We build survey aircraft and sell them through specialist dealers to land surveyors and quarry operators. We need an electric quadcopter with a mapping camera that looks straight down.

1. Volume: 100 a year.
2. Take-off mass 2.4 kg, with camera and battery.
3. 50 minutes in the air on a charge, hovering on no more than 220 W.
4. Thrust of at least twice that take-off weight, for gusts and climbs.
5. It carries our 24 MP camera: body 66 x 57 x 22.5 mm, 227 g with its 16 mm lens, 1/4-20 tripod socket in one long side. The mount must be good for 600 g, as some dealers fit heavier cameras.
6. Rotor vibration must not blur the pictures, and no part of the aircraft may show in them. Card slot and USB socket must be reachable with the camera mounted.
7. Centimetre positioning, live or worked out afterwards, with each exposure timed. Flight and position logs come out without opening the body.
8. It works from a 1 m square pad, rotors turning, and stands under a 400 mm shelf ready to fly. The lens stays at least 80 mm above the ground.
9. A skidding landing puts 30 N sideways on one foot; nothing may break.
10. Packs must suit our chargers: 21.6 V nominal, XT90 plug, seven-way JST XH balance lead.
11. Work on 35 °C days, in dust and light showers.
12. Dealers change propellers, legs and motors with hand tools and no soldering.
13. One pull by hand cuts all power.

We have our own mills, lathes, routers, saws, laser cutter, printers and assembly benches. Regular suppliers do mouldings, castings, extrusions, sheet metal, springs, rubber, circuit boards, plating and painting.

# The design

**What the numbers ask for**

At 2.4 kg each rotor lifts 2.4 x 9.81 / 4 = 5.9 N in hover, and 11.8 N at twice the weight. Fifty minutes at 220 W, leaving a tenth in the pack, takes 220 x 0.83 / 0.9 = 203 Wh. The other hard case is the skid: 30 N at a foot 190 mm below the arm is 5.7 N·m at the leg's root.

**Rotors that fill the pad**

Hover power falls as the discs grow. I take 398 mm propellers on a 480 mm square, which sweep 878 mm and leave 82 mm between discs. With the same gap, 457 mm propellers would sweep 996 mm and leave no room for a landing error on a 1 m pad. At 330 mm the ideal power rises by a fifth (398 / 330).

Each propeller sits directly on a bought outrunner of 380 rpm/V. That gives 0.025 N·m/A.

- Hover is estimated at 0.14 N·m and 3,200 rpm, or 47 W at each shaft.
- Twice the weight needs 0.28 N·m. The motor gives 0.2 N·m continuously and 0.4 N·m at its 16 A limit, so strong climbs must be short.
- Two 684 bearings carry the shaft. A clip and shim under the lower one take the lift.

**Pack and camera side by side**

Twelve 21700 cells, six in series and two in parallel, give 21.6 V and 216 Wh. Six more cells would reach about 55 minutes, but at some 3.1 kg. I keep twelve.

Hanging the camera below the pack is the obvious way to balance them. The pack's straps already reach down to 95 mm above the ground, and the camera with its mount is 95 mm deep. With 80 mm under the lens, the aircraft would stand 375 mm high, only 25 mm under the shelf, on legs 80 mm longer. A skid would then put 30 N x 0.27 m = 8.1 N·m on their roots instead of 5.7. So the camera hangs under the nose and the pack behind it. The camera's 0.227 kg x 82 mm = 18.6 kg·mm faces the cells' 0.84 kg x 21 mm = 17.6 kg·mm. The lens is then the lowest thing on the belly, at 91 mm, and the aircraft stands 295 mm high.

**Keeping the camera still**

A motorised gimbal would hold the camera level. With 600 g sitting 10 mm off its axis it would need 0.06 N·m just to hold, plus bearings and a driver, on an aircraft short of mass. Mapping needs a steady camera with known timing, so I use four silicone ball dampers of 1 N/mm between two 2 mm plates. The camera alone on 4 N/mm bounces at about 21 Hz. Hover is 53 Hz, so roughly a fifth of the shake gets through.

Two aluminium posts pass through 8 mm eyes in the lower of these two. If the dampers tear, their washers catch the camera after 20.5 mm. The printed cradle has a window in each side for card and USB.

**Arms, plates and a soft material**

Each arm is an 18 mm square tube with 1 mm walls. It lies in a milled aluminium saddle between two 2 mm plates, with two M3 bolts through everything. A nylon insert keeps the bolts from crushing the tube, and a nylon block does the same under the motor.

The plates are phenolic laminate. It routes without tooling, insulates under open boards and does not shade the antennas. The arms' strength in flight is ample: at the outer root bolt, 11.8 N x 232 mm on a section of 2,760 mm⁴ gives under 9 MPa. Three times that at the hole's edge is 27 MPa, and even phenolic laminate bears some 100 MPa.

Stiffness is the weak spot. In phenolic laminate, at 7 GPa, the tip would rise 1.9 mm at twice the weight, and arm and motor would ring below 40 Hz. Every run-up to 53 Hz would pass through that. So the arms are carbon laminate. At some 60 GPa the tip rises 0.2 mm, and arm and motor should ring near 100 Hz, well above hover. That is still close to the 107 Hz at which the two blades pass, so an arm that stays quiet in hover is missed. A section that rings clear of 107 Hz too has to be worked out before the aircraft is fit to fly.

**Legs that take a skid**

An 8 mm tube stands in a printed bracket under each arm. A sideways push levers the bracket over the arm's 8 mm half-flat: 5.7 N·m / 8 mm = 710 N on its main screw. A 9 mm washer spreads that to 13 MPa on the nylon. An insert would hang by its knurls alone, so inside the arm the screw enters a steel nut plate of 10 x 8 mm, which lies in a notch of the end block and presses on its nylon with 10 MPa. The leg itself sees 30 x 155 / 42.6 = 109 MPa at the socket's mouth. That is close to what phenolic laminate bears, so the leg is a far stronger carbon tube.

**Heat out, rain out**

The speed controllers stand in windows of the lower plate, each on a finned aluminium sink in the open air. At an estimated 12 K/W and 2 W in hover, the sink reaches 59 °C on a 35 °C day. A long climb at 4.5 W would settle near 89 °C, which has to be compared with the controllers' own limit before release.

The canopy closes on 3 mm foam squeezed to 2 mm, with foam collars round the arms and filters over the vents. A hole under each tube drains what enters by the lead slot. The motors rely on their bearing shields and varnish.

**Wiring and positioning**

The 12 AWG pack leads turn low under the tail, taped together so that their fields nearly cancel at the compass above, and run to an XT90 socket in the left waist. The estimated worst current is 65 A, against an 80 A fuse and a 90 A plug. Phase leads run inside the arms with a plug near each motor and slack behind it.

Our chargers want a balance lead, and the protection board has only a socket. A 70 mm lead with a seven-way JST XH plug at each end therefore stays in that socket, and its free plug rides in a pocket on the pack's rear cap.

A helical antenna feeds the satellite receiver, and the camera's flash contact is wired to that receiver's event input. Two USB-C sockets under the tail give the logs.

**Making 100 a year**

- Plates are routed. Carbon tubes are bought in lengths and sawn, then milled or drilled, with their dust drawn off.
- Saddles start as sawn channel, and nut plates as sawn steel bar. Motor seats, caps and the antenna flange are turned, and sinks are milled.
- Canopy, brackets, cradle, tray and cell holders are printed in PA12. Their sockets, bosses and thin walls would need complex moulds for so few.
- Foam, links and insulating sheets are laser-cut.
- Motors, propellers, controllers, radio, receivers, antennas, camera and cells are bought.

**Building and servicing**

Arms are built complete on the bench. Boards, controllers and saddles go on the lower plate, then arms, upper plate, flight controller and canopy. Camera mount, tray and pack follow from below, and propellers go on last. For a motor change, two bolts come out from below and its plug draws out through the arm's slot. Two more screws free its seat, and we supply spare motors with their plugs soldered on. A leg comes off with one cross bolt, a propeller with two screws.

**Check against the brief**

1. 100 a year: met; no piece that we make needs a mould or die.
2. 2.4 kg: missed. The pieces and harness add up to about 2.68 kg. Frame, canopy and wiring must lose 0.28 kg; where has to be worked out.
3. 50 minutes on 220 W: missed. 220 x (2.68 / 2.4)^1.5 is about 260 W, and nine tenths of 216 Wh lasts 45 minutes. At 2.4 kg it would be 194 / 220 = 0.88 h, or 53 minutes, if hover then takes no more than 220 W. That is to be tested: shafts, controllers and electronics need 4 x (47 + 2) + 12 = 208 W before the motors' own losses.
4. Twice the weight in thrust: to be tested. Scaled by torque, 5.9 x 0.4 / 0.14 gives 17 N a rotor against 11.8 N. How long the motors bear 0.28 N·m on a 35 °C day, above their continuous 0.2 N·m, has to be measured too.
5. Camera and 600 g mount: the camera fits, its 66 x 57 mm body in a space of 67.4 x 57.7 mm, but a heavier one with another body needs its own cradle, which is still to be drawn. 600 g sags the dampers 1.5 mm, and holding it in flight is to be tested. It also moves the balance about 10 mm forward, and the tray's lips keep the pack from moving back to correct it. A tray for such cameras must hold it about 0.373 x 82 / 0.84 = 36 mm further back.
6. Blur: to be tested. Clear view: met; the nearest foot is 239 mm aside and 91 mm below the lens's front, so the legs stand at 69°, well outside the lens's half-angle, which is 41° to the picture's corners. Straight down: met in a level hover; how far the camera leans with the aircraft on a survey run is to be measured. Card and USB: met, through windows of 23 x 15 mm.
7. Positioning accuracy: to be tested. Exposure timing and log sockets: met.
8. Pad, height and lens clearance: met, at 878, 295 and 91 mm, or 89.5 mm under the lens with a 600 g camera no deeper than ours.
9. Skid: to be tested; the thumb screw's insert and the arm's lower wall, on which the nut plate pulls, are the doubtful pieces.
10. Chargers: met on voltage, XT90 plug and balance lead. How they work with the pack's protection board is to be tested.
11. Heat, dust and showers: to be tested.
12. Dealer repairs: met; spare motors come with their plugs on.
13. One pull: met, at the XT90 plug.

The whip antennas reach 65 mm from the elbow. The discs begin √(137² + 240²) - 199 = 77 mm away, so a whip can't touch a blade however it leans, as one of 135 mm could. Their range is to be tested with the carbon arms fitted, as carbon can shade them.

One hazard remains. Nothing cuts the pack off in flight at low voltage; the flight controller has to land. It is set to do so by itself with a tenth of the charge left, and that landing must be proved in flight before release.

The model that follows has neither the weight savings nor the arm section that rings clear of the blades, and both hold up its release. Would 2.68 kg, 260 W and 45 minutes do if the weight can't all be found? The last two rest on the 220 W that is still to be tested.

design.py (build123d, millimetres) builds the pieces and their assembly, and ends with product, the parts list, where each made piece names the folder of its shop programs. Part 1 of 3:

FILE: design.py
"""Survey quadcopter: X frame of square tubes, four direct-drive rotors, a damped mapping camera under the nose."""

import functools
import math

from build123d import *


# Frame
ROTOR_PITCH = 480
ROTOR_R = ROTOR_PITCH / math.sqrt(2)
ARM_ANGLES = (225, 45, 315, 135)  # rotors 1 to 4: front right, rear left, front left, rear right
BLADE_ANGLES = (132, 135, 48, 48)
ARM, ARM_WALL, ARM_Z = 18, 1, 199
ARM_ROOT, ARM_TIP = 78, 362
ARM_LOW, ARM_TOP = ARM_Z - ARM / 2, ARM_Z + ARM / 2
PLUG, PLUG_FLANGE, PLUG_WEB, PLUG_HOLE = ARM - 2 * ARM_WALL - 0.4, 1.2, 7, 3.8  # what is bonded into the tube, with a 0.2 bond line
LEAD_SLOT_R, LEAD_SLOT, LEAD_LINING = 270, (28, 9), 0.7
LEAD_WAYS, DRAIN_R = ((-5.5, -4), (5.5, -0.5), (5.5, -4)), 135  # the phases beside the root bolts, across and up
LEAD_NOTCH, SLACK_R, SLACK_STEP, SLACK_WAVES = 2.6, 140, 14, (10, -14, 14.5, -14.5, 14, -8)  # 30 of slack, so that the motor's plug draws out of the arm
PLATE, THIN_PLATE = 2, 1.5
SADDLE_LENGTH, SADDLE_WIDTH, SADDLE_FLOOR = 38, 22, 2
SADDLE_SOCKET, SADDLE_HEIGHT = ARM + 0.1, SADDLE_FLOOR + ARM - 0.2  # low walls let the bolts squeeze the tube
SADDLE_R, SADDLE_END = ARM_ROOT + SADDLE_LENGTH / 2, ARM_ROOT + SADDLE_LENGTH
ROOT_BOLT_PITCH, SADDLE_WINDOW = 20, 11
ROOT_BOLTS = (SADDLE_R - ROOT_BOLT_PITCH / 2, SADDLE_R + ROOT_BOLT_PITCH / 2)
FLOOR_Z = ARM_LOW - SADDLE_FLOOR  # top of the lower plate
BELLY_Z, SHELF_Z = FLOOR_Z - PLATE, ARM_TOP + PLATE
M3, M3_CLEAR, M3_PITCH, INSERT_D, INSERT_LENGTH = 3, 3.2, 0.5, 4, 4
PRINTED_CLEAR, M3_LOOSE, M3_FLOAT = 3.4, 3.6, 4  # the larger two let a screw find its insert in a long printed piece
CLINCH_HOLE = 4.2
EDGE_BREAK = 0.3

# Legs
LEG_R, LEG_D, LEG_BORE, LEG_LENGTH, LEG_BOLT_Z = 293, 8, 5, 185, 176
BRACKET_FLANGE, BRACKET_WIDTH, BRACKET_BLOCK, BRACKET_DEPTH, BRACKET_SEAT = 2.5, 14, 23, 35, 6
BRACKET_SCREW_LENGTH, BRACKET_WASHER = 16, (9, 0.8)  # 13 MPa on the nylon with 30 N across the foot
NUT_PLATE, NUT_SEAT = (10, 8, 3), 4  # 10 MPa on the nylon; the seat counts from the end block's underside
LEG_SOCKET, SOCKET_RELIEF = 8.1, 3  # reamed as far as a relief above its floor
KNOB_R, BRACKET_SCREW_R = LEG_R - 19, LEG_R + 10.5
BRACKET_SCREWS = (KNOB_R, BRACKET_SCREW_R)

# Rotors. Motor base: four M3 on a 25 circle. Propeller hub: 4 bore, two M3 12 apart.
SEAT_D, SEAT_THICK, SEAT_GROOVE, SEAT_BORE = 42, 4, 1, 10
SEAT_VENT_D, SEAT_VENT_R = 10, 14
MOTOR_Z = ARM_TOP - SEAT_GROOVE + SEAT_THICK
MOTOR_D, MOTOR_HEIGHT, MOTOR_PCD, MOTOR_FOOT = 48, 21, 25, 4
MOTOR_BOLTS = (ROTOR_R - MOTOR_PCD / 2, ROTOR_R + MOTOR_PCD / 2)
ARM_THROUGH_HOLES = (*ROOT_BOLTS, *MOTOR_BOLTS)
SLOTS, POLES, SPOKES = 18, 24, 5
STATOR_D, STATOR_BORE, STATOR_Z, STACK, TOOTH = 41, 12, 6.2, 6, 2.2
SHAFT_D, BEARING_D, BEARING_WIDTH, BEARING_Z = 4, 9, 4, (1.9, 11.5)  # 684 bearings
CLIP_Z, CLIP_THICK, CLIP_GROOVE = 1, 0.6, 3.2  # DIN 6799
PHASE_PITCH, OUTLET_R = 2.5, 23
HUB_D, HUB_THICK, HUB_SCREWS = 22, 4, 12
CAP_D, CAP_THICK, CAP_EDGE = 22.5, 2, 1
CAP_BORE = SHAFT_D + 0.2
# Blade stations, for a pitch of 137 (5.4 inch): radius, leading edge y and z, trailing edge y and z, thickness.
BLADE = [(8, 7, 2, -7, 2, 3.4), (14, 9, 2, -8, 1.9, 3.4), (24, 10, 2.8, -9.5, 0.8, 3.4), (35, 10.5, 3.5, -13, -1.8, 3.2),
         (47, 11.5, 4.3, -20, -5.2, 3), (59, 11.5, 4.8, -26.5, -6.5, 2.8), (74, 11.5, 5, -27, -6, 2.6), (100, 11.5, 4.6, -23, -3, 2.2),
         (130, 10.5, 3.7, -19, -1.3, 1.8), (160, 9, 3, -14.5, -0.2, 1.5), (184, 7.5, 2.7, -11, 0.5, 1.2), (194, 6.5, 3, -10, 1.2, 1.1),
         (199, 2.5, 4.5, -8, 3.6, 0.9)]

# Canopy. Plans are right halves from nose to tail: x, y, corner radius.
WALL, CANOPY_EDGE = 1.2, 2
GASKET, GASKET_GAP, GASKET_OUT, GASKET_IN, GASKET_LOOP = 3, 2, 1.6, 5, 6.5  # squeezed by a third; its edges count in from the outline
RIM_Z, LEDGE_Z = FLOOR_Z + 1, FLOOR_Z + GASKET_GAP
VALLEY_Z, PAD_Z, FOREDECK_Z, HAUNCH_Z, DECK_Z = 216, 220, 224.5, 226, 231
NOSE_Y, TAIL_Y, WAIST_X = -132, 137, 63
RAMP_Y, DIMPLE, DIMPLE_X = (-39, -30), (5.5, 2.6, 0.3), 29
FRONT_SHOULDER, REAR_SHOULDER = (93, -72), (94, 75)
OUTLINE = [(WAIST_X, NOSE_Y, 9), (WAIST_X, -102, 18), (*FRONT_SHOULDER, 4), (WAIST_X, -34, 24),
           (WAIST_X, 44, 5), (*REAR_SHOULDER, 4), (WAIST_X, 106, 18), (WAIST_X, TAIL_Y, 9)]
SPINE = [(72, -140, 0), (52, -118, 12), (38, -35, 350), (45, 46, 4), (76, 61, 5), (51, 100, 40), (53, 150, 0)]
SPINE_SIDE = [(-160, 206, 0), (160, 206, 0), (160, DECK_Z, 0), (RAMP_Y[1], DECK_Z, 6), (RAMP_Y[0], FOREDECK_Z, 6), (-101, FOREDECK_Z, 20), (-160, 216, 0)]
HAUNCH = [(60, 62, 0), (72, 62, 0), (110, 52, 0), (110, 150, 0)]
VALLEY_FLOOR = [(100, -170, 0), (100, -150, 0), (53, -114, 30), (40, -25, 200), (49, 43, 5), (110, 43, 0), (110, 80, 0)]
VALLEY_RIM = [(110, -170, 0), (110, -140, 0), (60, -106, 30), (49.5, -28, 200), (57, 31, 3), (120, 31, 0), (120, 80, 0)]
NOTCH_GAP, HOOD = 2.6, 2.5
NOTCH_WIDTH, NOTCH_Z = ARM + 2 * NOTCH_GAP, ARM_TOP + NOTCH_GAP
COLLAR_WIDTH, COLLAR_THICK = 3.6, 3  # foam round each arm, squeezed to NOTCH_GAP
BOSS_D, BOSS_FOOT_D = 8.6, 7.4
CANOPY_SCREWS = [(s * x, y) for x, y in ((57, NOSE_Y + 6), (58.4, 20), (57, TAIL_Y - 6)) for s in (1, -1)]
PLINTH_Y, PLINTH, PLINTH_HEIGHT, PLINTH_DRAFT, PLINTH_WINDOW = 23, (63, 58), 14.5, 19, (55, 50)

# Antennas. Jacks and plugs are SMA, 1/4-36, in 6.5 holes.
SMA_D, SMA_PITCH, SMA_HOLE, SMA_LENGTH, SMA_NUT = 6.35, 0.706, 6.5, 11, 1.6
SMA_FLATS, SMA_BORE, SMA_SEAT = 8, 4.6, 1.9  # a plug's barrel seats on the floor of the jack's bore
SMA_REACH, SMA_SOCKET = 4.5, 5  # how far a jack stands in its plug, and the plug's depth
JACK_WALL, JACK_LAND, JACK_BLOCK, JACK_ELBOW, JACK_FERRULE = 3.2, 36, 7, 6, 9  # right-angle jacks
HELIX_Y, HELIX_D, HELIX_TOP_D, HELIX_HEIGHT = -72, 37, 31, 67
HELIX_BASE = SMA_LENGTH - JACK_WALL - SMA_REACH  # above the foredeck: it seats on its jack, 0.3 off the flange's land
FLANGE_D, FLANGE_LAND, FLANGE_WELL = 54, 3, 1.3
SEAL_BORE, SEAL_CORD = 28, 2.5  # squeezed by a fifth, and by 10 to 30% as the printed wall varies
FLANGE_PROFILE = [(SMA_HOLE / 2, 0), (FLANGE_D / 2, 0), (FLANGE_D / 2, 1.2), (FLANGE_D / 2 - 0.5, 1.7), (21.5, 2.2), (20.2, 3.5), (19, 3.5),
                  (19, FLANGE_LAND), (SEAL_BORE / 2 + SEAL_CORD, FLANGE_LAND), (SEAL_BORE / 2 + SEAL_CORD, FLANGE_WELL), (SMA_HOLE / 2, FLANGE_WELL)]
PUCK_Y, PUCK_D, PUCK_HEIGHT, PEDESTAL_D, PEDESTAL_HEIGHT = 102, 65, 14.5, 44, 7
PUCK_SCREWS = [(15 * math.cos(math.radians(a)), 15 * math.sin(math.radians(a))) for a in (90, 210, 330)]
PUCK_LEAD_HOLE, PUCK_SEAL_BORE, PUCK_SEAL_CORD, PUCK_SEAL_GROOVE = 9, 36, 2, (2.6, 1.6)
WHIP_X, WHIP_LENGTH, WHIP_NECK, TONGUE_R = 103, 65, 10, 4.5  # the discs begin 77 from the elbow
WHIP_PLUG_X = WAIST_X - JACK_WALL + SMA_LENGTH - SMA_REACH
WHIP_PLUG_LENGTH = WHIP_X - WHIP_NECK - WHIP_PLUG_X
JACKS = [*(Rot(0, 0, angle) * Pos(WAIST_X - JACK_WALL, 0, ARM_Z) * Rot(0, 90, 0) for angle in (0, 180)), Pos(0, HELIX_Y, FOREDECK_Z - JACK_WALL) * Rot(0, 0, 90)]

# Camera mount
CAMERA_Y, LENS_X = -82, 3
STANDOFF = 10
HANGER_Z = BELLY_Z - STANDOFF - PLATE  # underside of the fixed damper plate
DAMPER_X, DAMPER_Y, DAMPER_HEIGHT, DAMPER_HOLE, DAMPER_EAR = 45, 32, 15, 8, 9
FLOAT_Z = HANGER_Z - DAMPER_HEIGHT - PLATE
DAMPERS = [(i * DAMPER_X, j * DAMPER_Y) for j in (-1, 1) for i in (1, -1)]
MOUNT_STANDOFFS = [(i * 34, j * 22) for j in (-1, 1) for i in (1, -1)]
FRONT_POST_Y, POST_D, POST_LENGTH, POST_THREAD, POST_DRILL, POST_EYE = -43, 5.5, 37.5, 6, 8.5, 8
REAR_POST_Y = 38
CATCH_D, CATCH_THICK = 11, 1
CRADLE, CRADLE_WALL = (84, 62, 22.5), 1.8
CRADLE_SCREWS = [(i * 37.7, j * 16) for j in (-1, 1) for i in (1, -1)]
CAMERA_BODY, MOUNT_BOSS, MOUNT_BOSS_D = (66, 57, CRADLE[2]), 12, 62
TRIPOD_D, TRIPOD_PITCH, TRIPOD_DEPTH, TRIPOD_REACH = 6.35, 1.27, 5.5, 4.5  # ISO 1222 tripod socket, 1/4-20
TRIPOD_LENGTH, TRIPOD_BOSS_D, TRIPOD_X, TRIPOD_DROP = 9.5, 13, 14, 11
TRIPOD_SEAT = CAMERA_BODY[1] / 2 + TRIPOD_LENGTH - TRIPOD_REACH
CRADLE_WINDOW, CARD_SLOT, USB_C = (23, 15), (11.4, 1.2, 14), (8.34, 2.56, 6.2)  # microSD slot and USB-C socket
CAMERA_LEAD_Y, CAMERA_SOCKET_Y, GROMMET_HOLE = -58, -92, 8
LENS_Z = FLOAT_Z - CRADLE[2] - MOUNT_BOSS
THROAT, BAYONET, FLANGE_DISTANCE, SENSOR = 46, 2, 18, (23.5, 15.6, 0.6)  # E mount and APS-C sensor
LENS_D, LENS_BARREL, FOCUS_RING, IRIS_D, IRIS_RING, RING_WALL = 66, 13.5, 7, 59, 6, 3
LENS_RIM_D, LENS_RIM, FILTER_BORE, LENS_CELL_R = 57, 3, 49, 17  # takes 49 mm filters
LENS_SHOULDER = LENS_BARREL + FOCUS_RING + 2
LENS_FRONT = LENS_SHOULDER + IRIS_RING

# Battery: 21700 cells, six in series and two in parallel
BATTERY_Y = 21  # here it balances the camera, and the tray's lips keep it there
CELL_D, CELL_LENGTH, CELL_PITCH, CELL_COLUMNS, CELL_ROWS = 21.4, 70, 22.6, 4, 3
CELL_POCKET, CELL_POLE, CELL_RING = 21.8, 11, 0.25  # the largest cell is 21.55 across
CELLS = [((k - (CELL_COLUMNS - 1) / 2) * CELL_PITCH, ((CELL_ROWS - 1) / 2 - row) * CELL_PITCH) for row in range(CELL_ROWS) for k in range(CELL_COLUMNS)]
PACK_FRONT, PACK_REAR, PACK_HEIGHT = -46, 51, 70
HOLDER_DEPTH, HOLDER_RAIL, HOLDER_CORNER, HOLDER_STUD, SLEEVE, PACK_COVER, PACK_CAP = 5, 1.5, 0.5, 11, 0.25, 0.5, 1.2
PACK_WIDTH = CELL_LENGTH + 2 * (HOLDER_RAIL + PACK_COVER)
GUARD_Y, GUARD = 46.2, (CELL_LENGTH - 1, 58, 1.2)
BALANCE_AT, BALANCE_SOCKET = (-14, 0), (20, 5.8, 7)  # JST XH, seven ways
BALANCE_FLOOR, BALANCE_PLUG, BALANCE_PARK = 1.6, 9, (-14, 22)  # the socket's floor, the length of the lead's plugs, and where the free one rides
PACK_LEAD_D, PACK_LEAD_GRIP, PACK_LEADS = 4.5, 6, ((12, -8.8), (12, -13.8))  # 12 AWG, minus over plus; across and up
LINK_WIDTH, LINK_THICK, LINK_SLIT, LINK_TAB, LINK_RADIUS = 10, 0.2, (6, 1), 12, 0.5
LINK_FOLD = GUARD_Y + GUARD[2] - CELLS[-2][0]
TRAY_GAP, TRAY_FLOOR, TRAY_LIP, TRAY_CHEEK, TRAY_PLAY = 15, 2.5, (2.4, 14), (1.6, 10), 0.4  # lips: thick and deep; cheeks: thick and long
TRAY_LEGS, TRAY_LEG_D, TRAY_SEAT = [(s * 32, y) for y in (-4, 62) for s in (1, -1)], 10.5, 4.2
TRAY_Z = BELLY_Z - TRAY_GAP - TRAY_FLOOR
TRAY_PAD, TRAY_PAD_X, TRAY_PAD_THICK = (10, 54), 31, 2  # the pads lie over the holders
STRAPS_Y, STRAP_WIDTH, STRAP_THICK = (12, 46), 20, 1
STRAP_HEIGHT = PACK_HEIGHT + 2 * SLEEVE + TRAY_PAD_THICK + TRAY_FLOOR
PACK_Z = TRAY_Z - TRAY_PAD_THICK - SLEEVE - PACK_HEIGHT / 2
XT90, XT90_PITCH, XT90_PIN = (20.9, 10.3, 26), 10.9, 4.5
SOCKET_X, SOCKET_SCREWS, SOCKET_SHROUD = 45, 31, (23.5, 13, 10)  # in the waist, far from the compass
SOCKET_PINS = [(SOCKET_X, s * XT90_PITCH / 2) for s in (-1, 1)]  # plus, minus

# Boards and avionics
BOARD, SPACER = 1.6, 3
BOARD_Z = FLOOR_Z + SPACER
POWER_HALF, POWER_FLAT, STACK_PITCH = 31, 10, 30.5  # 30.5 square board stack
POWER_HOLES = [(i * STACK_PITCH / 2, j * STACK_PITCH / 2) for j in (-1, 1) for i in (1, -1)]
POWER_TONGUE, PIN_HOLE = (SOCKET_X + 6, 12), XT90_PIN + 0.2  # the battery's socket is soldered in the tongue
OUTPUT_R, OUTPUT_SPREAD = 23, 7.5
SUPPLY_Y, SUPPLY = -96, (60, 52)
SUPPLY_HOLES = [(i * 26, j * 22) for j in (-1, 1) for i in (1, -1)]
SUPPLY_PLUGS = (-14, 0, 14)  # from the power board, to the camera, to the flight controller
SUPPLY_EVENT_Y = 12  # to the PPK receiver, at the left edge
ESC_R, ESC, ESC_SCREWS, ESC_PLAY = 48, (30, 20, 8), 12, 0.6
ESC_PAD, ESC_Z = 0.5, BELLY_Z + 0.4  # the thermal pad is squeezed by a fifth
SINK_R, SINK, SINK_FLANGE, SINK_SCREWS, SINK_EAR = 51, (43, 27, 7), 1.5, 32, 4.5
SINK_FIN, SINK_FINS = 1, (4, 8, 12)  # on each side of a lane for the screws
SINK_HOLES = [*((0, s * SINK_SCREWS / 2) for s in (1, -1)), *((ESC_R - SINK_R + s * ESC_SCREWS / 2, 0) for s in (1, -1))]
PLUG_LENGTH, PLUG_IN = 11, 5
MR30, MR30_PITCH, MR30_Z = (11.9, 5.2), 3.5, 4.8
XT30, XT30_PITCH, XT30_R = (10.2, 5.2), 5, 37.5
PHASE_PLUG_R, PHASE_PLUG_Z = ESC_R + ESC[0] / 2 - PLUG_IN, ESC_Z + MR30_Z
PHASE_SOCKET_R, PHASE_SOCKET_LENGTH, PLUG_COLLAR = 236, 13, (10, 17, 6)  # on edge in the arm, just inboard of the lead slot
MOTOR_PLUG_R = PHASE_SOCKET_R + PHASE_SOCKET_LENGTH - PLUG_IN
HATCH, HATCH_CORNER = 2 * POWER_HALF + 4, 8  # its corners open over the controllers' power plugs
VENT, VENT_FILTER = (10, 18), (18, 26, 2)
VENTS = [(s * x, y) for x, y in ((47, -104), (40, 113)) for s in (1, -1)]
PORT_Y, PORT, PORT_PITCH, PORT_SCREWS = 120, (28, 9, 12), 14, 38
DECK_SCREWS = [(s * x, y) for x, y in ((40, -9), (29, 54)) for s in (1, -1)]
CARRIER, CUBE, PILOT_PAD = (46, 76, 11), (38, 38, 17), (40, 66, 3)
PILOT_Z = SHELF_Z + THIN_PLATE + PILOT_PAD[2]
PILOT_FRONT_PLUGS, PILOT_REAR_PLUGS, PILOT_PLUG_Z = (-17, -7.5, 7.5, 17), (-17, -7, 3, 17), 6
PILOT_AUX_X, POWER_SOCKET, AUX_SOCKET = 0, 9, 4  # JST GH, six ways and two
PILOT_USB_Y = 22
RADIO_Y, RADIO, RADIO_SCREWS = 88, (52, 36, 11), 40
RADIO_COAX_X, RADIO_COAX_Y, RADIO_PLUG_X, RADIO_PLUG_Y = 20, 12, PILOT_REAR_PLUGS[1], -11  # all on top, behind the upper plate
RECEIVER_Y, RECEIVER, RECEIVER_SCREWS, RECEIVER_EVENT_X = -52, (44, 28, 8), 32, 14

ON_BASE = (Align.CENTER, Align.CENTER, Align.MIN)
HANGING = (Align.CENTER, Align.CENTER, Align.MAX)
OUTWARD = (Align.MIN, Align.CENTER, Align.MIN)


# Outlines

def on_arm(angle, r, across=0.0):
    """The x and y of a place r out along an arm and across it."""
    c, s = math.cos(math.radians(angle)), math.sin(math.radians(angle))
    return r * c - across * s, r * s + across * c


def both_sides(half):
    return [*half, *((-x, y, r) for x, y, r in reversed(half))]


def both_ends(quarter):
    return both_sides([*quarter, *((x, -y, r) for x, y, r in reversed(quarter))])


def rounded(corners, inset=0.0):
    """An anticlockwise polygon with a radius at each corner, moved inward by inset."""
    spots, marks, edges = [Vector(x, y) for x, y, _ in corners], [], []
    for k, (x, y, radius) in enumerate(corners):
        a, b = (spots[k] - spots[k - 1]).normalized(), (spots[(k + 1) % len(spots)] - spots[k]).normalized()
        turn = math.atan2(a.cross(b).Z, a.dot(b))
        inward = Vector(-a.Y - b.Y, a.X + b.X).normalized()
        spot = spots[k] + inward * (inset / math.cos(turn / 2))
        r = radius and max(radius - inset * math.copysign(1, turn), 0.5)
        run, rise = r * abs(math.tan(turn / 2)), math.copysign(r / math.cos(turn / 2) - r, turn)
        marks.append((spot - a * run, spot + inward * rise, spot + b * run, r))
    for k, (start, middle, end, r) in enumerate(marks):
        edges.append(Edge.make_line(marks[k - 1][2], start))
        if r:
            edges.append(Edge.make_three_point_arc(start, middle, end))
    return Face(Wire(edges))


def section(points):
    """A half section (radius, z) to revolve about z."""
    return Face(Wire.make_polygon([(r, 0, z) for r, z in points]))


def keyed(width, thick, play=0.0):
    """The section of an XT or MR plug; its cut corners keep it from going in reversed."""
    x, y, cut = width / 2, thick / 2, 0.3 * thick
    return rounded([(-x, -y, 0.5), (x - cut, -y, 0), (x, cut - y, 0), (x, y - cut, 0), (x - cut, y, 0), (-x, y, 0.5)], -play)


def usb_outline(play=0.0):
    """The mouth of a USB-C socket."""
    return rounded(both_ends([(USB_C[0] / 2, -USB_C[1] / 2, 1.2)]), -play)


def lofted(*levels):
    """A solid between plans, each given as its right half, its height and its inset."""
    return Solid.make_loft([(Pos(0, 0, z) * rounded(both_sides(half), inset)).outer_wire() for half, z, inset in levels], ruled=True)


def crowned(shape):
    """The shape with the rim of its top faces rounded."""
    edges = [e for f in shape.faces() if f.normal_at().Z > 0.7 for e in f.edges()]
    return shape.solid().fillet(CANOPY_EDGE, [e for e in edges if sum(e.is_same(other) for other in edges) == 1])


# Frame

def make_lower_plate():
    """Each speed controller stands in a window on its heat sink, and comes out downward with it. The vents are the barometer's static ports"""
    inner, outer, plug_end = ESC_R - ESC[0] / 2 - ESC_PLAY, ESC_R + ESC[0] / 2 + ESC_PLAY, PHASE_PLUG_R + PLUG_LENGTH + ESC_PLAY
    side = [(inner, -ESC[1] / 2 - ESC_PLAY, 2), (outer + 0.5, -ESC[1] / 2 - ESC_PLAY, 3), (plug_end, -MR30[0] / 2 - 2 * ESC_PLAY, 2)]
    with BuildPart() as plate:
        with BuildSketch():
            add(rounded(both_sides(OUTLINE), 0.5))
            with Locations(*(on_arm(a, r) for a in ARM_ANGLES for r in ROOT_BOLTS), *POWER_HOLES,
                           *((x, SUPPLY_Y + y) for x, y in SUPPLY_HOLES), *((x, CAMERA_Y + y) for x, y in MOUNT_STANDOFFS),
                           *(at for s in (1, -1) for at in ((s * RADIO_SCREWS / 2, RADIO_Y), (s * PORT_SCREWS / 2, PORT_Y), (SOCKET_X, s * SOCKET_SCREWS / 2)))):
                Circle(M3_CLEAR / 2, mode=Mode.SUBTRACT)
            with Locations(*CANOPY_SCREWS):
                Circle(M3_FLOAT / 2, mode=Mode.SUBTRACT)
            with Locations(*TRAY_LEGS, *(on_arm(a, SINK_R, s * SINK_SCREWS / 2) for a in ARM_ANGLES for s in (1, -1))):
                Circle(CLINCH_HOLE / 2, mode=Mode.SUBTRACT)
            with PolarLocations(0, 4, start_angle=45):
                add(rounded([*side, *((x, -y, r) for x, y, r in reversed(side))]), mode=Mode.SUBTRACT)
            with Locations((0, CAMERA_LEAD_Y)):
                Circle(GROMMET_HOLE / 2, mode=Mode.SUBTRACT)
            with Locations((SOCKET_X, 0)):
                RectangleRounded(SOCKET_SHROUD[1] + 0.4, SOCKET_SHROUD[0] + 0.4, 2, mode=Mode.SUBTRACT)
            with Locations((0, PORT_Y)):
                RectangleRounded(PORT[0] + 0.4, PORT[1] + 0.4, 2, mode=Mode.SUBTRACT)
            with Locations(*VENTS):
                RectangleRounded(*VENT, 4, mode=Mode.SUBTRACT)
        extrude(amount=PLATE)
    return plate.part


def make_upper_plate():
    """Ties the four saddles together. The harness rises through its hatch, and the whips' jacks pass its waist as the canopy goes on"""
    side, waist, end, half = 50, 46, 68, SADDLE_WIDTH / 2
    reach = half * math.sqrt(2)
    with BuildPart() as plate:
        with BuildSketch():
            add(rounded(both_ends([(end - reach, -end, 15), (*on_arm(315, SADDLE_END, -half), 2), (*on_arm(315, SADDLE_END, half), 2), (side, reach - side, 15),
                                   (side, -16, 10), (waist, -7, 10)])))
            with Locations(*(on_arm(a, r) for a in ARM_ANGLES for r in ROOT_BOLTS), *((s * RECEIVER_SCREWS / 2, RECEIVER_Y) for s in (1, -1))):
                Circle(M3_CLEAR / 2, mode=Mode.SUBTRACT)
            with Locations(*DECK_SCREWS):
                Circle(CLINCH_HOLE / 2, mode=Mode.SUBTRACT)
            RectangleRounded(HATCH, HATCH, HATCH_CORNER, mode=Mode.SUBTRACT)
        extrude(amount=PLATE)
    return plate.part


def make_avionics_deck():
    """Bridges the hatch and carries the flight controller"""
    front, rear = PLINTH_Y - CARRIER[1] / 2, PLINTH_Y + CARRIER[1] / 2
    with BuildPart() as deck:
        with BuildSketch():
            add(rounded(both_sides([(45.5, front, 5), (45.5, front + 10, 5), (23, front + 20, 8), (23, rear - 20, 8), (34.5, rear - 12, 5), (34.5, rear - 1, 5)])))
            with Locations(*DECK_SCREWS):
                Circle(M3_CLEAR / 2, mode=Mode.SUBTRACT)
            with Locations((0, PLINTH_Y)):
                RectangleRounded(26, 50, 6, mode=Mode.SUBTRACT)
        extrude(amount=THIN_PLATE)
    return deck.part


def make_saddle():
    with BuildPart() as saddle:
        Box(SADDLE_LENGTH, SADDLE_WIDTH, SADDLE_HEIGHT, align=ON_BASE)
        with Locations((0, 0, SADDLE_FLOOR)):
            Box(SADDLE_LENGTH, SADDLE_SOCKET, ARM, align=ON_BASE, mode=Mode.SUBTRACT)
        mouth = saddle.edges().group_by(Axis.Z)[-1].filter_by(Axis.X).sort_by(Axis.Y)[1:3]
        chamfer(mouth, EDGE_BREAK)
        with GridLocations(ROOT_BOLT_PITCH, 0, 2, 1):
            Hole(M3_CLEAR / 2)
        with BuildSketch(Plane.XZ):
            with Locations(*((s * ROOT_BOLT_PITCH / 2, SADDLE_FLOOR + ARM / 2) for s in (1, -1))):
                Circle(SADDLE_WINDOW / 2)
        extrude(amount=SADDLE_WIDTH, both=True, mode=Mode.SUBTRACT)
    return saddle.part


def make_arm():
    """x counts from the frame's centre."""
    with BuildPart() as arm:
        with BuildSketch(Plane.YZ.offset(ARM_ROOT)):
            RectangleRounded(ARM, ARM, ARM_WALL)
            Rectangle(ARM - 2 * ARM_WALL, ARM - 2 * ARM_WALL, mode=Mode.SUBTRACT)
        extrude(amount=ARM_TIP - ARM_ROOT)
        with Locations(*((r, 0) for r in ARM_THROUGH_HOLES)):
            Hole(M3_CLEAR / 2)
        with Locations(*((r, 0) for r in (DRAIN_R, *BRACKET_SCREWS))):  # the first drains the rain that enters by the lead slot
            Cylinder(M3_LOOSE / 2, ARM, align=HANGING, mode=Mode.SUBTRACT)
        with BuildSketch():
            with Locations((LEAD_SLOT_R, 0)):
                SlotOverall(*LEAD_SLOT)
        extrude(amount=ARM, mode=Mode.SUBTRACT)
    return arm.part


def make_root_insert():
    """Keeps the root bolts from crushing the tube. The arm's lead, with both its plugs on, is laid into its open sides before it goes in,
    and slides in the notches of a bulkhead that keeps rain out of the body"""
    length, bulkhead = 34, 1.5
    start = SADDLE_LENGTH / 2 - length
    with BuildPart() as insert:
        with Locations((start, 0, -PLUG / 2)):
            Box(length, PLUG, PLUG, align=OUTWARD)
        chamfer(insert.edges().filter_by(Axis.X, reverse=True), 0.4)
        with Locations((start, 0, PLUG_FLANGE - PLUG / 2)):
            Box(length - bulkhead, PLUG, PLUG - 2 * PLUG_FLANGE, align=OUTWARD, mode=Mode.SUBTRACT)
        with BuildSketch():
            SlotCenterToCenter(ROOT_BOLT_PITCH, PLUG_WEB)
        extrude(amount=PLUG / 2 - PLUG_FLANGE, both=True)
        with GridLocations(ROOT_BOLT_PITCH, 0, 2, 1):
            Hole(PLUG_HOLE / 2)
        with BuildSketch(Plane.YZ):
            with Locations(*((y + math.copysign(LEAD_NOTCH, y), z) for y, z in LEAD_WAYS)):
                SlotCenterToCenter(2 * LEAD_NOTCH, LEAD_NOTCH)
        extrude(amount=length, mode=Mode.SUBTRACT)
    return insert.part


def make_end_block():
    """Closes the tube, backs the motor bolts, and its tail holds the leg bracket's insert and nut plate. x counts from the frame's centre."""
    start, tail_start, bulkhead = ROTOR_R - 18, KNOB_R - 5, 7
    with BuildPart() as block:
        with Locations((start, 0, -PLUG / 2)):
            Box(ARM_TIP - start, PLUG, PLUG, align=OUTWARD)
        chamfer(block.edges().group_by(Axis.X)[0], 0.6)
        with BuildSketch():  # pockets on both sides
            with Locations((start, 0)):
                Rectangle(ARM_TIP - bulkhead - start, ARM, align=(Align.MIN, Align.CENTER))
                Rectangle(ARM_TIP - start, 1.6, align=(Align.MIN, Align.CENTER), mode=Mode.SUBTRACT)
            with Locations(*((r, 0) for r in MOTOR_BOLTS)):
                Circle(PLUG_WEB / 2 + 1, mode=Mode.SUBTRACT)
        extrude(amount=PLUG / 2 - PLUG_FLANGE, both=True, mode=Mode.SUBTRACT)
        with Locations((tail_start, 0, -PLUG / 2)):
            Box(MOTOR_BOLTS[0] - tail_start, 8.6, 7, align=OUTWARD)
        with BuildSketch(Plane.YZ.offset(ARM_TIP)):
            RectangleRounded(ARM + 1, ARM + 1, 1)
        extrude(amount=2)
        with BuildSketch(Plane.YZ.offset(ARM_TIP + 2)):
            Circle(3.5)
        extrude(amount=-bulkhead, mode=Mode.SUBTRACT)
        with Locations(*((r, 0) for r in MOTOR_BOLTS)):
            Hole(PLUG_HOLE / 2)
        with Locations((KNOB_R, 0, -PLUG / 2)):
            Cylinder(INSERT_D / 2, 5.8, align=ON_BASE, mode=Mode.SUBTRACT)
        with Locations((BRACKET_SCREW_R, 0, -PLUG / 2)):
            Cylinder(M3_LOOSE / 2, NUT_SEAT + 1, align=ON_BASE, mode=Mode.SUBTRACT)
        with Locations((BRACKET_SCREW_R, 0, NUT_SEAT - PLUG / 2)):  # a notch across the tail, which keeps the nut plate from turning
            Box(NUT_PLATE[0] + 0.2, ARM, NUT_PLATE[2] + 1, align=ON_BASE, mode=Mode.SUBTRACT)
    return block.part


def make_nut_plate():
    """Nut and washer in one, for the leg bracket's main screw"""
    with BuildPart() as plate:
        Box(*NUT_PLATE, align=ON_BASE)
        Hole(M3 / 2)
    return plate.part


def make_lead_grommet():
    """Lines the arm's lead slot; z = 0 is the tube's top."""
    lip = 0.6
    with BuildPart() as grommet:
        with BuildSketch(Plane.XY.offset(-ARM_WALL - lip)):
            SlotOverall(*(size + 2 * lip for size in LEAD_SLOT))
        extrude(amount=ARM_WALL + 2 * lip)
        with BuildSketch():
            SlotOverall(*(size + 4 * lip for size in LEAD_SLOT))
            SlotOverall(*LEAD_SLOT, mode=Mode.SUBTRACT)
        extrude(amount=-ARM_WALL, mode=Mode.SUBTRACT)
        with BuildSketch():
            SlotOverall(*(size - 2 * LEAD_LINING for size in LEAD_SLOT))
        extrude(amount=3, both=True, mode=Mode.SUBTRACT)
    return grommet.part


def make_motor_seat():
    with BuildPart() as seat:
        Cylinder(SEAT_D / 2, SEAT_THICK, align=ON_BASE)
        Box(SEAT_D + 2, SADDLE_SOCKET, SEAT_GROOVE, align=ON_BASE, mode=Mode.SUBTRACT)  # straddles the tube
        Hole(SEAT_BORE / 2)
        with PolarLocations(MOTOR_PCD / 2, 4):
            Hole(M3_CLEAR / 2)
        with PolarLocations(SEAT_VENT_R, 4, start_angle=45):
            Hole(SEAT_VENT_D / 2)
    return seat.part


def make_leg_bracket():
    """Hangs from z = 0, the arm's underside, about the leg's axis."""
    knob, screw = KNOB_R - LEG_R, BRACKET_SCREW_R - LEG_R
    with BuildPart() as bracket:
        with BuildSketch():
            with Locations((-4, 0)):
                RectangleRounded(44, ARM, 2)
        extrude(amount=-BRACKET_FLANGE)
        with BuildSketch():
            with Locations((3, 0)):
                RectangleRounded(27, BRACKET_WIDTH, 1.5)
        extrude(amount=-BRACKET_BLOCK)
        add(revolve(section([(0, -BRACKET_BLOCK), (6.8, -BRACKET_BLOCK), (5.5, -BRACKET_DEPTH), (0, -BRACKET_DEPTH)]), mode=Mode.PRIVATE))
        socket, floor = LEG_SOCKET / 2, LEG_LENGTH - ARM_LOW
        revolve(section([(0, floor), (socket + 0.4, floor), (socket + 0.4, floor - SOCKET_RELIEF), (socket, floor - SOCKET_RELIEF), (socket, 0.4 - BRACKET_DEPTH),
                         (socket + 0.4, -BRACKET_DEPTH), (0, -BRACKET_DEPTH)]), mode=Mode.SUBTRACT)
        with Locations((knob, 0), (0, 0), (screw, 0)):  # the middle one lets the powder out of the socket
            Hole(PRINTED_CLEAR / 2)
        with Locations((screw, 0, -BRACKET_SEAT)):
            Cylinder(BRACKET_WASHER[0] / 2 + 0.2, BRACKET_DEPTH, align=HANGING, mode=Mode.SUBTRACT)
        with Locations(Location((0, 0, LEG_BOLT_Z - ARM_LOW), (90, 0, 0))):
            Hole(PRINTED_CLEAR / 2)
    return bracket.part


def make_leg():
    with BuildPart() as leg:
        Cylinder(LEG_D / 2, LEG_LENGTH, align=ON_BASE)
        Hole(LEG_BORE / 2)
        with Locations(Location((0, 0, LEG_BOLT_Z), (90, 0, 0))):
            Hole(M3_CLEAR / 2)
    return leg.part


# Motor: a bought outrunner; all its parts count from the underside of the base

def make_motor_base():
    low, high = BEARING_Z
    seat, top = BEARING_D / 2, high + BEARING_WIDTH
    with BuildPart() as base:
        revolve(section([(seat, 0), (STATOR_D / 2, 0), (STATOR_D / 2, MOTOR_FOOT - 0.6), (STATOR_D / 2 - 0.6, MOTOR_FOOT), (7, MOTOR_FOOT), (7, STATOR_Z),
                         (STATOR_BORE / 2, STATOR_Z), (STATOR_BORE / 2, top), (seat, top), (seat, high), (seat - 0.6, high),
                         (seat - 0.6, low + BEARING_WIDTH), (seat, low + BEARING_WIDTH)]))
        with Locations((-OUTLET_R, 0, 0.3)):
            Box(4, 3 * PHASE_PITCH + 1, 3.4, align=OUTWARD)  # the three leads leave here
        with PolarLocations(MOTOR_PCD / 2, 4):
            Hole(M3 / 2)
        with BuildSketch():
            with PolarLocations(SEAT_VENT_R, 4, start_angle=45):
                SlotOverall(12, 8, rotation=90)
        extrude(amount=MOTOR_FOOT, mode=Mode.SUBTRACT)
    return base.part


def make_motor_stator():
    with BuildPart() as stator:
        with BuildSketch(Plane.XY.offset(STATOR_Z)):
            Circle(STATOR_D / 2)
            Circle(STATOR_D / 2 - 0.8, mode=Mode.SUBTRACT)
            with PolarLocations(STATOR_D / 2, SLOTS, start_angle=180 / SLOTS):
                Rectangle(3, 1.4, mode=Mode.SUBTRACT)
            Circle(12)
            with PolarLocations(15.5, SLOTS):
                Rectangle(9, TOOTH)
            Circle(STATOR_BORE / 2, mode=Mode.SUBTRACT)
        extrude(amount=STACK)
    return stator.part


def make_motor_winding():
    overhang = 1.4
    with BuildPart() as coil:
        with BuildSketch(Plane.YZ.offset(12.2)):
            with Locations((0, STATOR_Z + STACK / 2)):
                RectangleRounded(3.9, STACK + 2 * overhang, 1.7)
                Rectangle(TOOTH, STACK, mode=Mode.SUBTRACT)
        extrude(amount=7.2)
    with BuildPart() as winding:
        revolve(section([(11.2, STATOR_Z - 1), (12.8, STATOR_Z - 1), (12.8, STATOR_Z - 0.2), (11.2, STATOR_Z - 0.2)]))  # phase links
        with PolarLocations(0, SLOTS):
            add(coil.part)
    return winding.part


def make_magnet_ring():
    with BuildPart() as ring:
        revolve(section([(MOTOR_D / 2 - 1.3, 4.5), (MOTOR_D / 2 - 0.4, 4.5), (MOTOR_D / 2, 4.9), (MOTOR_D / 2, 14), (MOTOR_D / 2 - 1.3, 14)]))
        with PolarLocations(STATOR_D / 2 + 0.3, POLES):
            with Locations((0, 0, STATOR_Z - 0.5)):
                Box(2.2, 4.4, STACK + 1, align=OUTWARD)
    return ring.part


def make_motor_bell():
    rim, bearing_top = MOTOR_D / 2, BEARING_Z[1] + BEARING_WIDTH
    with BuildPart() as bell:
        revolve(section([(SHAFT_D / 2, bearing_top), (2.7, bearing_top), (2.7, 16.3), (9, 16.3), (21.4, 14.3), (21.4, 13), (rim - 1.3, 13), (rim - 1.3, 14),
                         (rim, 14), (rim, 14.7), (rim - 1, 15.6), (9, 18.4), (9, MOTOR_HEIGHT), (SHAFT_D / 2, MOTOR_HEIGHT)]))
        with BuildSketch(Plane.XY.offset(12)) as windows:
            Circle(21)
            Circle(10.5, mode=Mode.SUBTRACT)
            with PolarLocations(15, SPOKES):
                Rectangle(16, 3.4, mode=Mode.SUBTRACT)
            fillet(windows.vertices(), 1.8)
        extrude(amount=MOTOR_HEIGHT, mode=Mode.SUBTRACT)
        with GridLocations(HUB_SCREWS, 0, 2, 1):
            Hole(M3 / 2, depth=2 * MOTOR_HEIGHT)
    return bell.part


def make_motor_shaft():
    r, groove, top = SHAFT_D / 2, CLIP_GROOVE / 2, MOTOR_HEIGHT + HUB_THICK + CAP_THICK
    with BuildPart() as shaft:
        revolve(section([(0, 0.3), (r, 0.3), (r, CLIP_Z), (groove, CLIP_Z), (groove, CLIP_Z + CLIP_THICK + 0.05), (r, CLIP_Z + CLIP_THICK + 0.05),
                         (r, top - 0.4), (r - 0.4, top), (0, top)]))
    return shaft.part


def make_ring(bore, outside, height):
    with BuildPart() as ring:
        Cylinder(outside / 2, height, align=ON_BASE)
        Hole(bore / 2)
    return ring.part


def make_bearing_outer():
    return make_ring(5.8, BEARING_D, BEARING_WIDTH)


def make_bearing_inner():
    return make_ring(SHAFT_D, 5.6, BEARING_WIDTH)


def make_shim():
    return make_ring(SHAFT_D + 0.05, 5.6, BEARING_Z[0] - CLIP_Z - CLIP_THICK)


def make_clip():
    with BuildPart() as clip:
        add(make_ring(CLIP_GROOVE, 7, CLIP_THICK))
        Box(4, 2.7, CLIP_THICK, align=OUTWARD, mode=Mode.SUBTRACT)
    return clip.part


# Propellers

def aerofoil(r, lead_y, lead_z, trail_y, trail_z, thick):
    """A cambered section; toward the hub it fills out into the oval of the shank."""
    lead, trail = Vector(r, lead_y, lead_z), Vector(r, trail_y, trail_z)
    up = Vector(0, trail_z - lead_z, lead_y - trail_y).normalized()
    shank = min(max((35 - r) / 21, 0), 1)
    tail, camber = 0.2 + shank * thick / 4, 1.4 * thick * (1 - shank)
    shape = ((0.04, 0.55), (0.15, 0.9), (0.35, 1), (0.65, 0.75), (1, 0))
    upper, lower = ([lead + (trail - lead) * f + up * (way * max(h * thick / 2, tail * f) + camber * f * (1 - f)) for f, h in shape] for way in (1, -1))
    points = [*reversed(upper), lead, *lower]
    return Wire([Edge.make_spline(points, parameters=[0, 3, 5.5, 7.5, 9, 10, 11, 12.5, 14.5, 17, 20]), Edge.make_line(points[-1], points[0])])


@functools.cache
def make_ccw_propeller():
    blade = Solid.make_loft([aerofoil(*station) for station in BLADE])
    with BuildPart() as propeller:
        Cylinder(HUB_D / 2, HUB_THICK, align=ON_BASE, rotation=(0, 0, 90))
        with PolarLocations(0, 2):
            add(blade)
        Hole(SHAFT_D / 2 + 0.02)
        with GridLocations(HUB_SCREWS, 0, 2, 1):
            Hole(M3_CLEAR / 2)
    return propeller.part


def make_cw_propeller():
    return mirror(make_ccw_propeller(), Plane.XZ)


def make_propeller_cap():
    with BuildPart() as cap:
        Cylinder(CAP_D / 2, CAP_THICK, align=ON_BASE)
        fillet(cap.edges().sort_by(Axis.Z)[-1], CAP_EDGE)
        Hole(CAP_BORE / 2)
        with GridLocations(HUB_SCREWS, 0, 2, 1):
            Hole(M3_CLEAR / 2)
    return cap.part


# Canopy

def canopy_form(wall):
    """The outer body, or with a wall the room inside it: shoulders with a valley on each side, the rear haunches, and the spine over both."""
    low = RIM_Z - bool(wall)
    plan = Pos(0, 0, low) * rounded(both_sides(OUTLINE), wall)
    shoulders, limit = Solid.extrude(plan, (0, 0, PAD_Z - wall - low)), Solid.extrude(plan, (0, 0, 60))
    valley = lofted((VALLEY_FLOOR, VALLEY_Z - wall, -wall / 3), (VALLEY_RIM, PAD_Z + 0.5 - wall, -wall / 3))
    haunch = Solid.extrude(Pos(0, 0, 205) * rounded(both_sides(HAUNCH), wall), (0, 0, HAUNCH_Z - wall - 205))
    side = Solid.extrude(Plane.YZ.offset(-100) * rounded(SPINE_SIDE, wall), (200, 0, 0))
    spine = lofted((SPINE, 204, wall - 2), (SPINE, DECK_Z + 4, wall + 3.2)) & side
    if wall:
        return (shoulders - valley) + ((haunch + spine) & limit)
    return (crowned(shoulders) - valley) + crowned(haunch & limit) + crowned(spine & limit)


def rim_band(outside, spare=0.0):
    """The gaskets' way round the canopy's rim, which loops inboard of each screw"""
    inner = rounded(both_sides(OUTLINE), GASKET_IN + spare)
    for x, y in CANOPY_SCREWS:
        inner -= Pos(x, y) * Face(Wire.make_circle(GASKET_LOOP + spare))
    return rounded(both_sides(OUTLINE), outside) - inner


def jack_keeper():
    """A hexagon socket that keeps an antenna jack from turning"""
    with BuildPart() as keeper:
        with BuildSketch(Plane.XY.offset(0.4)):
            Circle(6.6)
            RegularPolygon(SMA_FLATS / 2 + 0.25, 6, major_radius=False, mode=Mode.SUBTRACT)
        extrude(amount=-2.4)
    return keeper.part


def rear_tunnels():
    """What the rear arms' collars seal in, as the front ones do in the hoods"""
    with BuildPart() as tunnels:
        with BuildSketch(Plane.XY.offset(LEDGE_Z + 0.5)):
            with Locations(*(Rot(0, 0, angle) * Pos(SADDLE_END + COLLAR_THICK, 0) for angle in ARM_ANGLES[1::2])):
                Rectangle(2 * COLLAR_THICK + 1, NOTCH_WIDTH + 3)
            add(rounded(both_sides(OUTLINE), WALL / 2), mode=Mode.INTERSECT)
        extrude(amount=NOTCH_Z + 1 - LEDGE_Z)
    return tunnels.part


@functools.cache
def make_canopy():
    """z counts from the floor."""
    outer, room, keeper, tunnels = canopy_form(0), canopy_form(WALL), jack_keeper(), rear_tunnels()
    with BuildPart() as canopy:
        add(outer)
        face = (FRONT_SHOULDER[0] - FRONT_SHOULDER[1]) / math.sqrt(2)
        for angle in ARM_ANGLES[::2]:  # hoods round the front arms
            with BuildSketch(Plane(origin=(*on_arm(angle, face - 3), RIM_Z), x_dir=(*on_arm(angle, 0, 1), 0), z_dir=(*on_arm(angle, 1), 0))) as hood:
                Rectangle(NOTCH_WIDTH + 3.4, NOTCH_Z + HOOD - RIM_Z, align=(Align.CENTER, Align.MIN))
                fillet(hood.vertices().group_by(Axis.Y)[-1], 1.5)
            extrude(amount=3 + HOOD)
        with BuildSketch(Plane.XY.offset(RIM_Z)):  # ledges from the front hoods to the nose
            add(rounded(both_sides([(WAIST_X - 0.5, -118, 0), (WAIST_X + 2, -101, 25), (76, -91.5, 0), (70, -85, 0)])))
        extrude(amount=3.5)
        add(room, mode=Mode.SUBTRACT)
        with BuildSketch(Plane.XY.offset(LEDGE_Z)):  # the ledge that bears on the gaskets
            add(rim_band(WALL / 2, 0.2))
        extrude(amount=1.5)
        with PolarLocations(WAIST_X - JACK_WALL, 2):  # lands that take a hand's pull on the whips
            with Locations((0, 0, LEDGE_Z + 0.5)):
                Box(JACK_WALL - WALL / 2, JACK_LAND, PAD_Z - WALL - LEDGE_Z - 0.3, align=OUTWARD)
        with Locations(JACKS[-1]):  # the same wall for the helical antenna's jack
            Cylinder(8, JACK_WALL - WALL / 2, align=ON_BASE)
        with Locations(*JACKS):
            add(keeper)
        add(tunnels)
        with Locations(*((x, y, LEDGE_Z + 0.5) for x, y in CANOPY_SCREWS)):
            Cylinder(BOSS_D / 2, 6, align=ON_BASE)
        with Locations(*((x, y, FLOOR_Z) for x, y in CANOPY_SCREWS)):
            Cylinder(BOSS_FOOT_D / 2, GASKET_GAP + 0.5, align=ON_BASE)  # sets the gaskets' squeeze
            Cylinder(INSERT_D / 2, INSERT_LENGTH + 2, align=ON_BASE, mode=Mode.SUBTRACT)
        with PolarLocations(0, 4, start_angle=45):
            with Locations((ARM_ROOT - 14, 0, FLOOR_Z)):
                Box(70, NOTCH_WIDTH, NOTCH_Z - FLOOR_Z, align=OUTWARD, mode=Mode.SUBTRACT)
        with BuildSketch(Plane.XY.offset(FOREDECK_Z - WALL - 1)):
            with Locations((0, PLINTH_Y)):
                RectangleRounded(*PLINTH_WINDOW, 2)
            with Locations((0, PUCK_Y)):
                Circle(PUCK_LEAD_HOLE / 2)
                with Locations(*PUCK_SCREWS):
                    Circle(PRINTED_CLEAR / 2)
        extrude(amount=12, mode=Mode.SUBTRACT)
        with Locations(*JACKS):
            Cylinder(SMA_HOLE / 2, SMA_LENGTH, mode=Mode.SUBTRACT)
        ramp = Plane(origin=(DIMPLE_X, sum(RAMP_Y) / 2, (FOREDECK_Z + DECK_Z) / 2), x_dir=(1, 0, 0), z_dir=(0, FOREDECK_Z - DECK_Z, RAMP_Y[1] - RAMP_Y[0]))
        with BuildSketch(ramp):  # the oval dimple low on the ramp
            with Locations((0, -2)):
                SlotOverall(*DIMPLE[:2])
        extrude(amount=DIMPLE[2], both=True, mode=Mode.SUBTRACT)
    return canopy.part


def make_plinth():
    """The cap over the flight controller's cube; its lip sits in the canopy's window."""
    lean = 2 * math.tan(math.radians(PLINTH_DRAFT))
    mouth = [size - 0.8 for size in PLINTH_WINDOW]
    with BuildPart() as plinth:
        with BuildSketch():
            Rectangle(*PLINTH)
        extrude(amount=PLINTH_HEIGHT, taper=PLINTH_DRAFT)
        fillet(plinth.edges().filter_by(lambda e: e.center().Z > 1), 1)
        with BuildSketch():
            RectangleRounded(*mouth, 2)
        extrude(amount=-WALL)
        with BuildSketch(Plane.XY.offset(WALL)):
            Rectangle(*(size - (2 + lean) * WALL - 0.2 for size in PLINTH))
        extrude(amount=PLINTH_HEIGHT - 2 * WALL, taper=PLINTH_DRAFT, mode=Mode.SUBTRACT)
        with BuildSketch():
            RectangleRounded(*(size - 2 * WALL for size in mouth), 1)
        extrude(amount=WALL, both=True, mode=Mode.SUBTRACT)
    return plinth.part

@functools.cache
def gasket_strips():
    """The canopy's rim between the four arms"""
    with BuildSketch() as strips:
        add(rim_band(GASKET_OUT))
        with Locations(*CANOPY_SCREWS):
            Circle(BOSS_FOOT_D / 2 + 0.1, mode=Mode.SUBTRACT)
        with PolarLocations(SADDLE_END, 4, start_angle=45):
            Rectangle(140, SADDLE_WIDTH - 0.6, mode=Mode.SUBTRACT)  # each end butts against a saddle
            Rectangle(10, ARM + 2 * COLLAR_WIDTH, align=(Align.MIN, Align.CENTER), mode=Mode.SUBTRACT)  # and against its collar
    return strips.faces()


def make_gasket(strip):
    with BuildPart() as gasket:
        extrude(strip, GASKET, dir=(0, 0, 1))
    return gasket.part


def make_nose_gasket():
    return make_gasket(gasket_strips().sort_by(Axis.Y)[0])


def make_tail_gasket():
    return make_gasket(gasket_strips().sort_by(Axis.Y)[-1])


def make_side_gasket():
    return make_gasket(gasket_strips().sort_by(Axis.X)[-1])


def make_arm_collar():
    """Seals the canopy's notch round an arm; y is up, from the tube's axis"""
    with BuildPart() as collar:
        with BuildSketch():
            with Locations((0, FLOOR_Z - ARM_Z)):
                RectangleRounded(ARM + 2 * COLLAR_WIDTH, SADDLE_FLOOR + ARM + COLLAR_WIDTH, 1.5, align=(Align.CENTER, Align.MIN))
            RectangleRounded(ARM - 0.4, ARM - 0.4, ARM_WALL, mode=Mode.SUBTRACT)
        extrude(amount=COLLAR_THICK)
    return collar.part


# Antennas

def make_antenna_flange():
    with BuildPart() as flange:
        revolve(section(FLANGE_PROFILE))
    return flange.part


def make_seal(bore, cord):
    with BuildPart() as seal:
        Torus((bore + cord) / 2, cord / 2)
    return seal.part


def sma_barrel():
    """The barrel of an SMA plug, from the plug's mouth."""
    return Pos(0, 0, SMA_REACH - SMA_SEAT) * Solid.make_cylinder(SMA_BORE / 2 - 0.03, SMA_SOCKET - SMA_REACH + SMA_SEAT)


def make_helical_antenna():
    """Its SMA plug lies flush in its base."""
    with BuildPart() as antenna:
        Cone(HELIX_D / 2, HELIX_TOP_D / 2, HELIX_HEIGHT, align=ON_BASE)
        fillet(antenna.edges().sort_by(Axis.Z)[-1], 1.5)
        Cylinder(SMA_D / 2, SMA_SOCKET, align=ON_BASE, mode=Mode.SUBTRACT)
        add(sma_barrel())
        with Locations((0, 0, HELIX_HEIGHT)):
            Hole(0.8, depth=0.4)
    return antenna.part


def make_jack():
    """Its lead leaves along the wall, toward -x."""
    with BuildPart() as jack:
        with BuildSketch():
            RegularPolygon(SMA_FLATS / 2, 6, major_radius=False)
        extrude(amount=JACK_BLOCK / 2 - JACK_ELBOW)
        with Locations((0, 0, -JACK_ELBOW)):
            Box(JACK_BLOCK, JACK_BLOCK, JACK_BLOCK)
            Cylinder(1.6, JACK_FERRULE, rotation=(0, -90, 0), align=ON_BASE)
        Cylinder(SMA_D / 2, SMA_LENGTH, align=ON_BASE)
        with Locations((0, 0, SMA_LENGTH)):
            Hole(SMA_BORE / 2, depth=SMA_SEAT)
    return jack.part


def make_jack_nut():
    with BuildPart() as nut:
        with BuildSketch():
            RegularPolygon(SMA_FLATS / 2, 6, major_radius=False)
            Circle(SMA_D / 2, mode=Mode.SUBTRACT)
        extrude(amount=SMA_NUT)
    return nut.part


def make_whip_plug():
    """Along z from its mouth; the knuckle's collar turns in it."""
    end = WHIP_PLUG_LENGTH
    with BuildPart() as plug:
        revolve(section([(SMA_D / 2, 0), (5, 0), (5.5, 0.5), (6.3, 10), (5.8, 10.6), (5.8, 11.4), (6.6, 12), (6.6, end - 0.6), (6, end), (3.05, end),
                         (3.05, end - 5), (4.05, end - 5), (4.05, end - 8), (0, end - 8), (0, SMA_SOCKET), (SMA_D / 2, SMA_SOCKET)]))
        add(sma_barrel())
    return plug.part


def make_whip_knuckle():
    """In the plug's coordinates."""
    end, pivot = WHIP_PLUG_LENGTH, WHIP_X - WHIP_PLUG_X
    with BuildPart() as knuckle:
        revolve(section([(0, end - 7.95), (4, end - 7.95), (4, end - 5.05), (3, end - 5.05), (3, end + 0.05), (5, end + 0.05), (5, end + 0.4), (0, end + 0.4)]))
        with BuildSketch(Plane.XZ):
            with Locations((0, pivot)):
                Circle(TONGUE_R)
                Rectangle(2 * TONGUE_R, pivot - end - 0.2, align=(Align.CENTER, Align.MAX))
        extrude(amount=2.5, both=True)
        with Locations((0, 0, pivot)):
            Cylinder(1.5, 10, rotation=(90, 0, 0))
    return knuckle.part


def make_whip():
    """Upright about its pivot; the fork opens toward -x."""
    with BuildPart() as whip:
        revolve(section([(0, -8.5), (6.7, -8.5), (6.7, 24), (4.3, 30), (3.8, WHIP_LENGTH), (0, WHIP_LENGTH)]))
        rims = whip.edges().filter_by(GeomType.CIRCLE).sort_by(Axis.Z)
        fillet([rims[0], rims[-1]], 3.4)
        with Locations((TONGUE_R + 0.02, 0, TONGUE_R + 0.02)):
            Box(14, 5.1, 14, align=(Align.MAX, Align.CENTER, Align.MAX), mode=Mode.SUBTRACT)
        Cylinder(1.52, 10.1, rotation=(90, 0, 0), mode=Mode.SUBTRACT)
    return whip.part


def make_pedestal():
    width, depth = PUCK_SEAL_GROOVE
    with BuildPart() as pedestal:
        Cylinder(PEDESTAL_D / 2, PEDESTAL_HEIGHT, align=ON_BASE)
        with BuildSketch() as pocket:  # lightened from below
            Circle(PEDESTAL_D / 2 - 2)
            with Locations(*PUCK_SCREWS):
                Circle(5.5, mode=Mode.SUBTRACT)
            fillet(pocket.vertices().filter_by(lambda v: abs(v.Y) > 1), 1.5)
        extrude(amount=PEDESTAL_HEIGHT - depth - WALL, mode=Mode.SUBTRACT)
        with BuildSketch(Plane.XY.offset(PEDESTAL_HEIGHT)):  # the puck's seal runs outside all the holes
            Circle((PUCK_SEAL_BORE + PUCK_SEAL_CORD + width) / 2)
            Circle((PUCK_SEAL_BORE + PUCK_SEAL_CORD - width) / 2, mode=Mode.SUBTRACT)
        extrude(amount=-depth, mode=Mode.SUBTRACT)
        Hole(PUCK_LEAD_HOLE / 2)
        with Locations(*PUCK_SCREWS):
            Hole(PRINTED_CLEAR / 2)
    return pedestal.part


def make_puck():
    r = PUCK_D / 2
    with BuildPart() as puck:
        with BuildSketch(Plane.XZ):
            with BuildLine():
                Polyline((0, PUCK_HEIGHT), (0, 0), (PEDESTAL_D / 2 + 1, 0))
                RadiusArc((PEDESTAL_D / 2 + 1, 0), (r, 6.5), -12)
                Polyline((r, 6.5), (r - 0.4, 6.8), (r, 7.1))  # the seam of the case
                RadiusArc((r, 7.1), (r - 2.5, 10), -3)
                Line((r - 2.5, 10), (r - 3.2, 9.8))
                TangentArc((0, PUCK_HEIGHT), (r - 3.2, 9.8), tangent=(1, 0))
            make_face()
        revolve(axis=Axis.Z)
        with Locations(*PUCK_SCREWS):
            Cylinder(M3 / 2, 5, align=ON_BASE, mode=Mode.SUBTRACT)
        Box(7, 4, 1, align=ON_BASE, mode=Mode.SUBTRACT)
    return puck.part


# Camera mount

def make_damper_plate(screws, screw_hole, post_hole):
    """Ears for the four dampers, a tab at each end for the catch posts, and a window for the camera's lead."""
    x, y = DAMPER_X + DAMPER_EAR, DAMPER_Y + DAMPER_EAR
    tab = 5.8
    ear = [(DAMPER_X - 3, y, 10), (x, y, 8.5), (x, DAMPER_Y - 6, 7), (CRADLE[0] / 2 + 2, DAMPER_Y - 14, 8)]
    front = [(tab, FRONT_POST_Y - tab, 5.5), (tab, -DAMPER_Y + 1, 6), (24, -DAMPER_Y - 1, 30), *((u, -v, r) for u, v, r in ear)]
    rear = [*reversed(ear), (24, DAMPER_Y + 1, 20), (tab, REAR_POST_Y + tab, 8)]
    with BuildPart() as plate:
        with BuildSketch():
            add(rounded(both_sides(front + rear)))
            with Locations(*DAMPERS):
                Circle(DAMPER_HOLE / 2, mode=Mode.SUBTRACT)
            with Locations(*screws):
                Circle(screw_hole / 2, mode=Mode.SUBTRACT)
            with Locations((0, FRONT_POST_Y), (0, REAR_POST_Y)):
                Circle(post_hole / 2, mode=Mode.SUBTRACT)
            with Locations((0, 6)):
                RectangleRounded(54, 44, 8, mode=Mode.SUBTRACT)
        extrude(amount=PLATE)
    return plate.part


def make_fixed_plate():
    return make_damper_plate(MOUNT_STANDOFFS, M3_CLEAR, M3_CLEAR)


def make_floating_plate():
    return make_damper_plate(CRADLE_SCREWS, M3_LOOSE, POST_EYE)


def make_damper():
    """A hollow silicone ball about its middle, with a neck and a button at each end."""
    half, neck = DAMPER_HEIGHT / 2, DAMPER_HOLE / 2
    button = half + PLATE
    with BuildPart() as damper:
        with BuildSketch(Plane.XZ) as side:
            with BuildLine():
                Polyline((5.2, half - 1.5), (5.8, half - 1.2), (5.8, half), (neck, half), (neck, button), (neck + 0.8, button), (neck + 0.8, button + 0.6),
                         (neck - 0.4, button + 2), (2.2, button + 2), (2.2, half - 1.5))
                RadiusArc((2.2, half - 1.5), (5.7, 0), 8)
                Line((5.7, 0), (7.7, 0))
                RadiusArc((7.7, 0), (5.2, half - 1.5), -9.7)
            make_face()
            mirror(about=Plane.XZ)
        revolve(side.sketch, Axis.Z)
    return damper.part


def make_catch_post():
    """Hangs through the floating plate's eye, and catches the camera if a damper tears."""
    with BuildPart() as post:
        Cylinder(POST_D / 2, POST_LENGTH, align=ON_BASE)
        chamfer(post.edges().filter_by(GeomType.CIRCLE), EDGE_BREAK)
        for end, way in ((0, 1), (POST_LENGTH, -1)):
            core = (M3 - M3_PITCH) / 2
            bore = [(0, 0), (M3 / 2, 0), (M3 / 2, POST_THREAD), (core, POST_THREAD), (core, POST_DRILL), (0, POST_DRILL + 0.6 * core)]
            revolve(section([(r, end + way * z) for r, z in bore]), mode=Mode.SUBTRACT)
    return post.part


def make_catch_washer():
    return make_ring(M3_CLEAR, CATCH_D, CATCH_THICK)
